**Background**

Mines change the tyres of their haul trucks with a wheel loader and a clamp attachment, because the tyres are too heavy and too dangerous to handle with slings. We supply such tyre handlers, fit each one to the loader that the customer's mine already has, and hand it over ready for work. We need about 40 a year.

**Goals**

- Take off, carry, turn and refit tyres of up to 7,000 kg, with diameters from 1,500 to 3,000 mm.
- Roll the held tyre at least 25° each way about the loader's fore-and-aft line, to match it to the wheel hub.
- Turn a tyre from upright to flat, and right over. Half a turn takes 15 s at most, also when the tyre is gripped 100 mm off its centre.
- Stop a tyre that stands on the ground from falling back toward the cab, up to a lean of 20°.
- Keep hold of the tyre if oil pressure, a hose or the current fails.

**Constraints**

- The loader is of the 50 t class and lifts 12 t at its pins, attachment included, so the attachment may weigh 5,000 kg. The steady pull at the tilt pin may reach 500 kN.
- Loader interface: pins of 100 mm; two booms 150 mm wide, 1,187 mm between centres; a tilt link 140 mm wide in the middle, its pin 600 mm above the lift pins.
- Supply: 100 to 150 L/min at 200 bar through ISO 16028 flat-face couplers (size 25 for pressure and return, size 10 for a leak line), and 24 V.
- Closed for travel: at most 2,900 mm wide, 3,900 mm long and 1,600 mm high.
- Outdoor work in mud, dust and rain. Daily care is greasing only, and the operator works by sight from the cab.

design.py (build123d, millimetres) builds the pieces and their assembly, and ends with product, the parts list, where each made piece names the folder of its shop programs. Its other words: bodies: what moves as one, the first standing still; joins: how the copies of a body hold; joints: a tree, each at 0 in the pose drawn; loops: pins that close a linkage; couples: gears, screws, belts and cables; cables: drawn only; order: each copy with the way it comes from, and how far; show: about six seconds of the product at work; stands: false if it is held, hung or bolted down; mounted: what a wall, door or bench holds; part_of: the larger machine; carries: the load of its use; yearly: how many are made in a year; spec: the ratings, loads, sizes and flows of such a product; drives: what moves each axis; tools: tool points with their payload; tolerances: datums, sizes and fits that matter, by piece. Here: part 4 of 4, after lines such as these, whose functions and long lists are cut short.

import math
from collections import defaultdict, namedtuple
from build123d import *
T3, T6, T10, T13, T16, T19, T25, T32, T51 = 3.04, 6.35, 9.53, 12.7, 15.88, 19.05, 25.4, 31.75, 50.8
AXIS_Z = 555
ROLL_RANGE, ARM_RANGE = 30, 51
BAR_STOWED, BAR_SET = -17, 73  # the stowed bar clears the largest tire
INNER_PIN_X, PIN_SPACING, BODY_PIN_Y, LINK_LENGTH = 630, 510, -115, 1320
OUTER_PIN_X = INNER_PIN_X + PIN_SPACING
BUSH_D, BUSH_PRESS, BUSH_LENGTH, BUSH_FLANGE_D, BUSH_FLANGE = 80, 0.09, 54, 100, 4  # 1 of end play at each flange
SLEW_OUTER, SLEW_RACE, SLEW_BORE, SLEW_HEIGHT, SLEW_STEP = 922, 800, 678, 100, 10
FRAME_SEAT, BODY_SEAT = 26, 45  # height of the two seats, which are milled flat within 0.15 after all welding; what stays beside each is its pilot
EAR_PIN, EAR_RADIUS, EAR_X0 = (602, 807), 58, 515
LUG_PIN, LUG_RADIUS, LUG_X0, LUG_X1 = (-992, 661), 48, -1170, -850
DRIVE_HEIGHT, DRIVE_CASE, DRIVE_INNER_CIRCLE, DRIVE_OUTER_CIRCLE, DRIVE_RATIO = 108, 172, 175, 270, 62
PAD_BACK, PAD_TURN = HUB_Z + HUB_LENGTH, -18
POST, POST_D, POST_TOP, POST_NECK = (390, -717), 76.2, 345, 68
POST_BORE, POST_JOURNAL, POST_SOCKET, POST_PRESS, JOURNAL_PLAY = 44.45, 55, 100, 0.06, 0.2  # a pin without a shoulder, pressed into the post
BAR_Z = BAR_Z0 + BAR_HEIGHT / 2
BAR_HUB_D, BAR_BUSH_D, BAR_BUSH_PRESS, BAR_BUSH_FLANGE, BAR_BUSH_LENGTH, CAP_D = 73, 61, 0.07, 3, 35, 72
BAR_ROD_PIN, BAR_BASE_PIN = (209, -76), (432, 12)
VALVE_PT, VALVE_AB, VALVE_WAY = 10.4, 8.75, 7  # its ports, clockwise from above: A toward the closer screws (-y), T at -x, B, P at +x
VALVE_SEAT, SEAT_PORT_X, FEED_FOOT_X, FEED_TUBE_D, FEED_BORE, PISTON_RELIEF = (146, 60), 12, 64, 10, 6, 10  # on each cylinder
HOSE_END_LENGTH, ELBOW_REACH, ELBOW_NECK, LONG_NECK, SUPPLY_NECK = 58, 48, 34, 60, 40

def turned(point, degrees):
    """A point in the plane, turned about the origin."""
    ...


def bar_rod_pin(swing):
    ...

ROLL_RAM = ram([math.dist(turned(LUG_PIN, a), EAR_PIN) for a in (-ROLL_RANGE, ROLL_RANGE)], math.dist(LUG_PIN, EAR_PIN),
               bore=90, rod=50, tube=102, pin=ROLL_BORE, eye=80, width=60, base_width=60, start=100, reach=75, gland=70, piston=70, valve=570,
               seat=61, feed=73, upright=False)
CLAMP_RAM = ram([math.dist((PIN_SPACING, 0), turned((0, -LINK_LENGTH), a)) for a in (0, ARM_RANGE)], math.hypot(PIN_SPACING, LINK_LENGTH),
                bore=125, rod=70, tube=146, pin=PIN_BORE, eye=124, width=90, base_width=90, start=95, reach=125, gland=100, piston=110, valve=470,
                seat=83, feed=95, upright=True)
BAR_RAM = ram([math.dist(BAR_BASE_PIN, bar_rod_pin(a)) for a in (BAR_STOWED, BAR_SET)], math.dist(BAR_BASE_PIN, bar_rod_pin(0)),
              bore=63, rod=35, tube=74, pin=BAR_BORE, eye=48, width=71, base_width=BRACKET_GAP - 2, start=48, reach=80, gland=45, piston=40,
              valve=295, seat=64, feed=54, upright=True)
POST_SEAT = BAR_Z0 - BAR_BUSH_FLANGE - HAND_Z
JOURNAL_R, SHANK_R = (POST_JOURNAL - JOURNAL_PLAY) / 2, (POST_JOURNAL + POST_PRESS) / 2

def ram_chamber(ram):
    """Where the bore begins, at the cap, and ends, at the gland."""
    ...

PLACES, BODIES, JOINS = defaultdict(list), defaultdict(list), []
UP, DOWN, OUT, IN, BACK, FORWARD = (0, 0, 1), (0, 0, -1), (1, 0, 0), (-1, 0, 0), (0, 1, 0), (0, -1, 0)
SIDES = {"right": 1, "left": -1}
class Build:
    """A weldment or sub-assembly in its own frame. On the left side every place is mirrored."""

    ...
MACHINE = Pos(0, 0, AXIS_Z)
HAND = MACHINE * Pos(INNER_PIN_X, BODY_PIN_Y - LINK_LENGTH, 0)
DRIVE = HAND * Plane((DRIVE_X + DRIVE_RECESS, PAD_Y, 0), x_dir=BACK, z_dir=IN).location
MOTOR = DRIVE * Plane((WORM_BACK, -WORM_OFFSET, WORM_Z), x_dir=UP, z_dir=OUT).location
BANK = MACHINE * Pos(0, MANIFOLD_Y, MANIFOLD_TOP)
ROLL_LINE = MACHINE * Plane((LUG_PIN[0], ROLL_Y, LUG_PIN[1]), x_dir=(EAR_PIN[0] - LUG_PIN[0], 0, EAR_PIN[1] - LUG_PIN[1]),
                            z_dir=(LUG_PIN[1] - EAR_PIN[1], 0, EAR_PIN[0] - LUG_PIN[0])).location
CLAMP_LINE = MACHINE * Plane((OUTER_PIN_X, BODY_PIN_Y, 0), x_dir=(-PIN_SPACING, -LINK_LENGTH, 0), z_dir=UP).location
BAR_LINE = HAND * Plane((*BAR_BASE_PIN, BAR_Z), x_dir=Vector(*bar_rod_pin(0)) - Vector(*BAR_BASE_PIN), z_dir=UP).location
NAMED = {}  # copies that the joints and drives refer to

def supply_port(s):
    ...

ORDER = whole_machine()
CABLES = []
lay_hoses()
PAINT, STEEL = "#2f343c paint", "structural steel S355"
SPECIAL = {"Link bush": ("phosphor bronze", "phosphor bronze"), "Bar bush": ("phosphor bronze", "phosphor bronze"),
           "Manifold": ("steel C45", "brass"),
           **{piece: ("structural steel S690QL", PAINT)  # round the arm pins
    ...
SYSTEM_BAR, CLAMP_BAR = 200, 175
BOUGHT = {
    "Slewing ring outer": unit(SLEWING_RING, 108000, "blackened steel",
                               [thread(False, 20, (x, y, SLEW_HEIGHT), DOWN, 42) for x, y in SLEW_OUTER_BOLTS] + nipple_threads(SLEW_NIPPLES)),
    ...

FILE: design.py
def made(piece):
    material, finish = SPECIAL.get(piece, (STEEL, PAINT))
    return {"folder": piece.lower().replace(" ", "_"), "material": material, "finish": finish}


RATED_KG = 7000
CLAMP_NEWTONS = round(CLAMP_BAR / 10 * math.pi * CLAMP_RAM.bore ** 2 / 4 * PIN_SPACING / CLAMP_RAM.closed, -3)  # on each pad, fully open
JOINTS, LOOPS, DRIVES, COUPLES, TOOLS = [], [], [], [], []


def hinge(name, on, moves, at, axis, span=None):
    JOINTS.append({"name": name, "type": "hinge", "on": on, "moves": moves, "at": at, "axis": axis, **({"range": span} if span else {})})


def swing(base, drawn, ends, sense=1):
    """How far a cylinder turns about its base pin while its rod's pin passes through these places."""
    angles = [-sense * (Vector(*end) - Vector(*base)).get_signed_angle(Vector(*drawn) - Vector(*base), Vector(UP)) for end in ends]
    return [round(min(angles), 2), round(max(angles), 2)]


ROLL_SWING = swing(LUG_PIN, EAR_PIN, [turned(EAR_PIN, a) for a in range(-ROLL_RANGE, ROLL_RANGE + 1)], -1)
CLAMP_SWING = swing((PIN_SPACING, 0), (0, -LINK_LENGTH), [turned((0, -LINK_LENGTH), a) for a in (0, ARM_RANGE)])
BAR_SWING = swing(BAR_BASE_PIN, bar_rod_pin(0), [bar_rod_pin(a) for a in range(BAR_STOWED, BAR_SET + 1)])


def cylinder_joints(name, ram, line, side, on, works, turn):
    b = Build(None, line, side)
    axis = b.way(*UP) if ram.upright else b.way(*BACK)
    hinge(f"{name} swing", on, f"{name} barrel", b.point(0, 0, 0), [v * side for v in axis], turn)
    span = [ram.closed - ram.drawn, ram.closed + ram.stroke - ram.drawn]
    JOINTS.append({"name": f"{name} stroke", "type": "slide", "on": f"{name} barrel", "moves": f"{name} rod", "at": b.point(ram.drawn, 0, 0),
                   "axis": b.way(*OUT), "range": span})
    LOOPS.append({"between": [f"{name} rod", works], "at": b.point(ram.drawn, 0, 0), "axis": axis})


# Torques are the least of each range, at the pressure that its valves allow: rated in the weaker direction, peak in the stronger.
# The clamp presses each pad with 77 kN closed and 112 kN open. Each bar holds 10 to 12 kN m. Speeds are those of 25 L/min, or of the bars' throttles.
hinge("roll", "frame", "body", [0, BODY_SEAT + SLEW_HEIGHT / 2, AXIS_Z], [0, 1, 0], [-ROLL_RANGE, ROLL_RANGE])
cylinder_joints("roll cylinder", ROLL_RAM, ROLL_LINE, 1, "body", "frame", ROLL_SWING)
DRIVES.append({"joint": "roll", "by": NAMED["roll cylinder"], "rated": 45000, "peak": 66000, "speed": 5, "brake": True})
for name, side in SIDES.items():
    on_body, on_hand, on_drive, on_motor = (Build(None, frame, side) for frame in (MACHINE, HAND, DRIVE, MOTOR))
    upward = [0, 0, side]
    hinge(f"{name} arm", "body", f"{name} outer link", on_body.point(OUTER_PIN_X, BODY_PIN_Y, 0), upward, [0, ARM_RANGE])
    hinge(f"{name} hand pivot", f"{name} outer link", f"{name} hand", on_hand.point(PIN_SPACING, 0, 0), upward, [-ARM_RANGE, 0])
    hinge(f"{name} inner link pivot", "body", f"{name} inner link", on_body.point(INNER_PIN_X, BODY_PIN_Y, 0), upward, [0, ARM_RANGE])
    LOOPS.append({"between": [f"{name} inner link", f"{name} hand"], "at": on_hand.point(0, 0, 0), "axis": upward})
    cylinder_joints(f"{name} clamp cylinder", CLAMP_RAM, CLAMP_LINE, side, "body", f"{name} hand", CLAMP_SWING)
    hinge(f"{name} pad", f"{name} hand", f"{name} pad", on_drive.point(0, 0, DRIVE_HEIGHT / 2), [1, 0, 0])
    hinge(f"{name} pad rotor", f"{name} hand", f"{name} pad rotor", on_motor.point(0, 0, 0), on_motor.way(*UP))
    COUPLES.append({"follows": f"{name} pad rotor", "drive": f"{name} pad", "ratio": DRIVE_RATIO,
                    "between": [NAMED[name, "worm"], NAMED[name, "ring"]], "unit": True})
    hinge(f"{name} bar", f"{name} hand", f"{name} bar", on_hand.point(*POST, BAR_Z), upward, [BAR_STOWED, BAR_SET])
    cylinder_joints(f"{name} bar cylinder", BAR_RAM, BAR_LINE, side, f"{name} hand", f"{name} bar", BAR_SWING)
    DRIVES += [{"joint": f"{name} arm", "by": NAMED[f"{name} clamp cylinder"], "rated": 72000, "peak": 92000, "speed": 2, "brake": True},
               {"joint": f"{name} pad", "by": NAMED[name, "motor"], "rated": 5300, "peak": 6400, "speed": 14, "brake": True},
               {"joint": f"{name} bar", "by": NAMED[f"{name} bar cylinder"], "rated": 1800, "peak": 2600, "speed": 22, "brake": True}]
    TOOLS.append({"on": NAMED[name, "pad"], "at": on_drive.point(0, 0, PAD_BACK + T16), "payload_kg": RATED_KG / 2})


def gallery_flow(s):
    """From the supply hose to the pad valve's P port, or from the return hose to its T port."""
    bank = Build(None, BANK)
    mouth = supply_port(s).from_local_coords((ELBOW_REACH - 3, 0, SUPPLY_NECK))
    return {"of": "hydraulic oil", "bar": SYSTEM_BAR if s > 0 else 10, "in": bank.point(*mouth), "out": bank.point(s * VALVE_PT, 0, -3), "bore": 6}


def cap_flow(ram, line):
    """From the holding valve's port to the chamber behind the piston."""
    barrel = Build(None, line)
    return {"of": "hydraulic oil", "bar": SYSTEM_BAR, "in": barrel.point(ram.valve - SEAT_PORT_X, 0, ram.seat - 2),
            "out": barrel.point(ram_chamber(ram)[0] + PISTON_RELIEF, 0, 0), "bore": 5}


def fit(d, z, size):
    return {"features": [{"at": [0, 0, z], "d": d, "size": size, "ra": 1.6}]}


TOLERANCES = {"Link boss": fit(BUSH_D, BUSH_LENGTH / 2, "H7"), "Link bush": fit(BUSH_D + BUSH_PRESS, -BUSH_LENGTH / 2, "js6"),
              "Bar hub": fit(BAR_BUSH_D, BAR_BUSH_LENGTH / 2, "H7"), "Bar bush": fit(BAR_BUSH_D + BAR_BUSH_PRESS, -BAR_BUSH_LENGTH / 2, "js6"),
              "Bar post": fit(POST_JOURNAL, POST_SEAT - POST_SOCKET / 2, "H7"), "Post pin": fit(2 * SHANK_R, POST_SEAT - POST_SOCKET / 2, "js6")}
LOADS = [{"on": NAMED[name, "pad"], "newtons": CLAMP_NEWTONS, "way": [side, 0, 0]}
         for name, side in SIDES.items()] + [{"in": "Manifold-1", "bar": SYSTEM_BAR}]


def both(**moves):
    return {f"{name} {joint}": value for name in SIDES for joint, value in moves.items()}


product = {
    "name": "Two-arm hydraulic tire handler for a wheel loader",
    "yearly": 40,
    "pieces": {piece: BOUGHT.get(piece) or made(piece) for piece in PLACES},
    "bodies": dict(BODIES),
    # MAG welds: fillets of 0.7 of the thinner plate, and full penetration at the bosses, the link necks, the body's wall and the tilt lugs,
    # which are bevelled from outside and keep a bead of 6 beside the frame bolts.
    # The wear steel, the S690QL and the pins are preheated. Beads and bevels are undrawn
    "joins": JOINS,
    "joints": JOINTS,
    "loops": LOOPS,
    "couples": COUPLES,
    "drives": DRIVES,
    "tools": TOOLS,
    "carries": [{"on": [NAMED[name, "pad"] for name in SIDES], "newtons": RATED_KG * 9.81}],
    "tolerances": TOLERANCES,
    "cables": CABLES,
    "order": ORDER,
    "show": [
        {"move": both(arm=ARM_RANGE, bar=BAR_STOWED), "seconds": 1.4},
        {"move": both(arm=28), "seconds": 0.8},
        {"move": both(bar=BAR_SET), "seconds": 0.8},
        {"move": {"roll": 15}, "seconds": 0.6},
        {"move": {"roll": -15}, "seconds": 0.8},
        {"move": {"roll": 0, **both(bar=BAR_STOWED)}, "seconds": 0.8},
        {"move": both(pad=180), "seconds": 1.2},
    ],
    "stands": False,
    "mounted": NAMED["mounts"],
    "part_of": "wheel loader",
    "spec": {"size": [2460, 3520, 1420], "grams": 4200000, "volts": 24, "use": "outdoor, vehicle", "loads": LOADS,
             "flows": [gallery_flow(1), gallery_flow(-1), cap_flow(CLAMP_RAM, CLAMP_LINE), cap_flow(BAR_RAM, BAR_LINE)]},
}
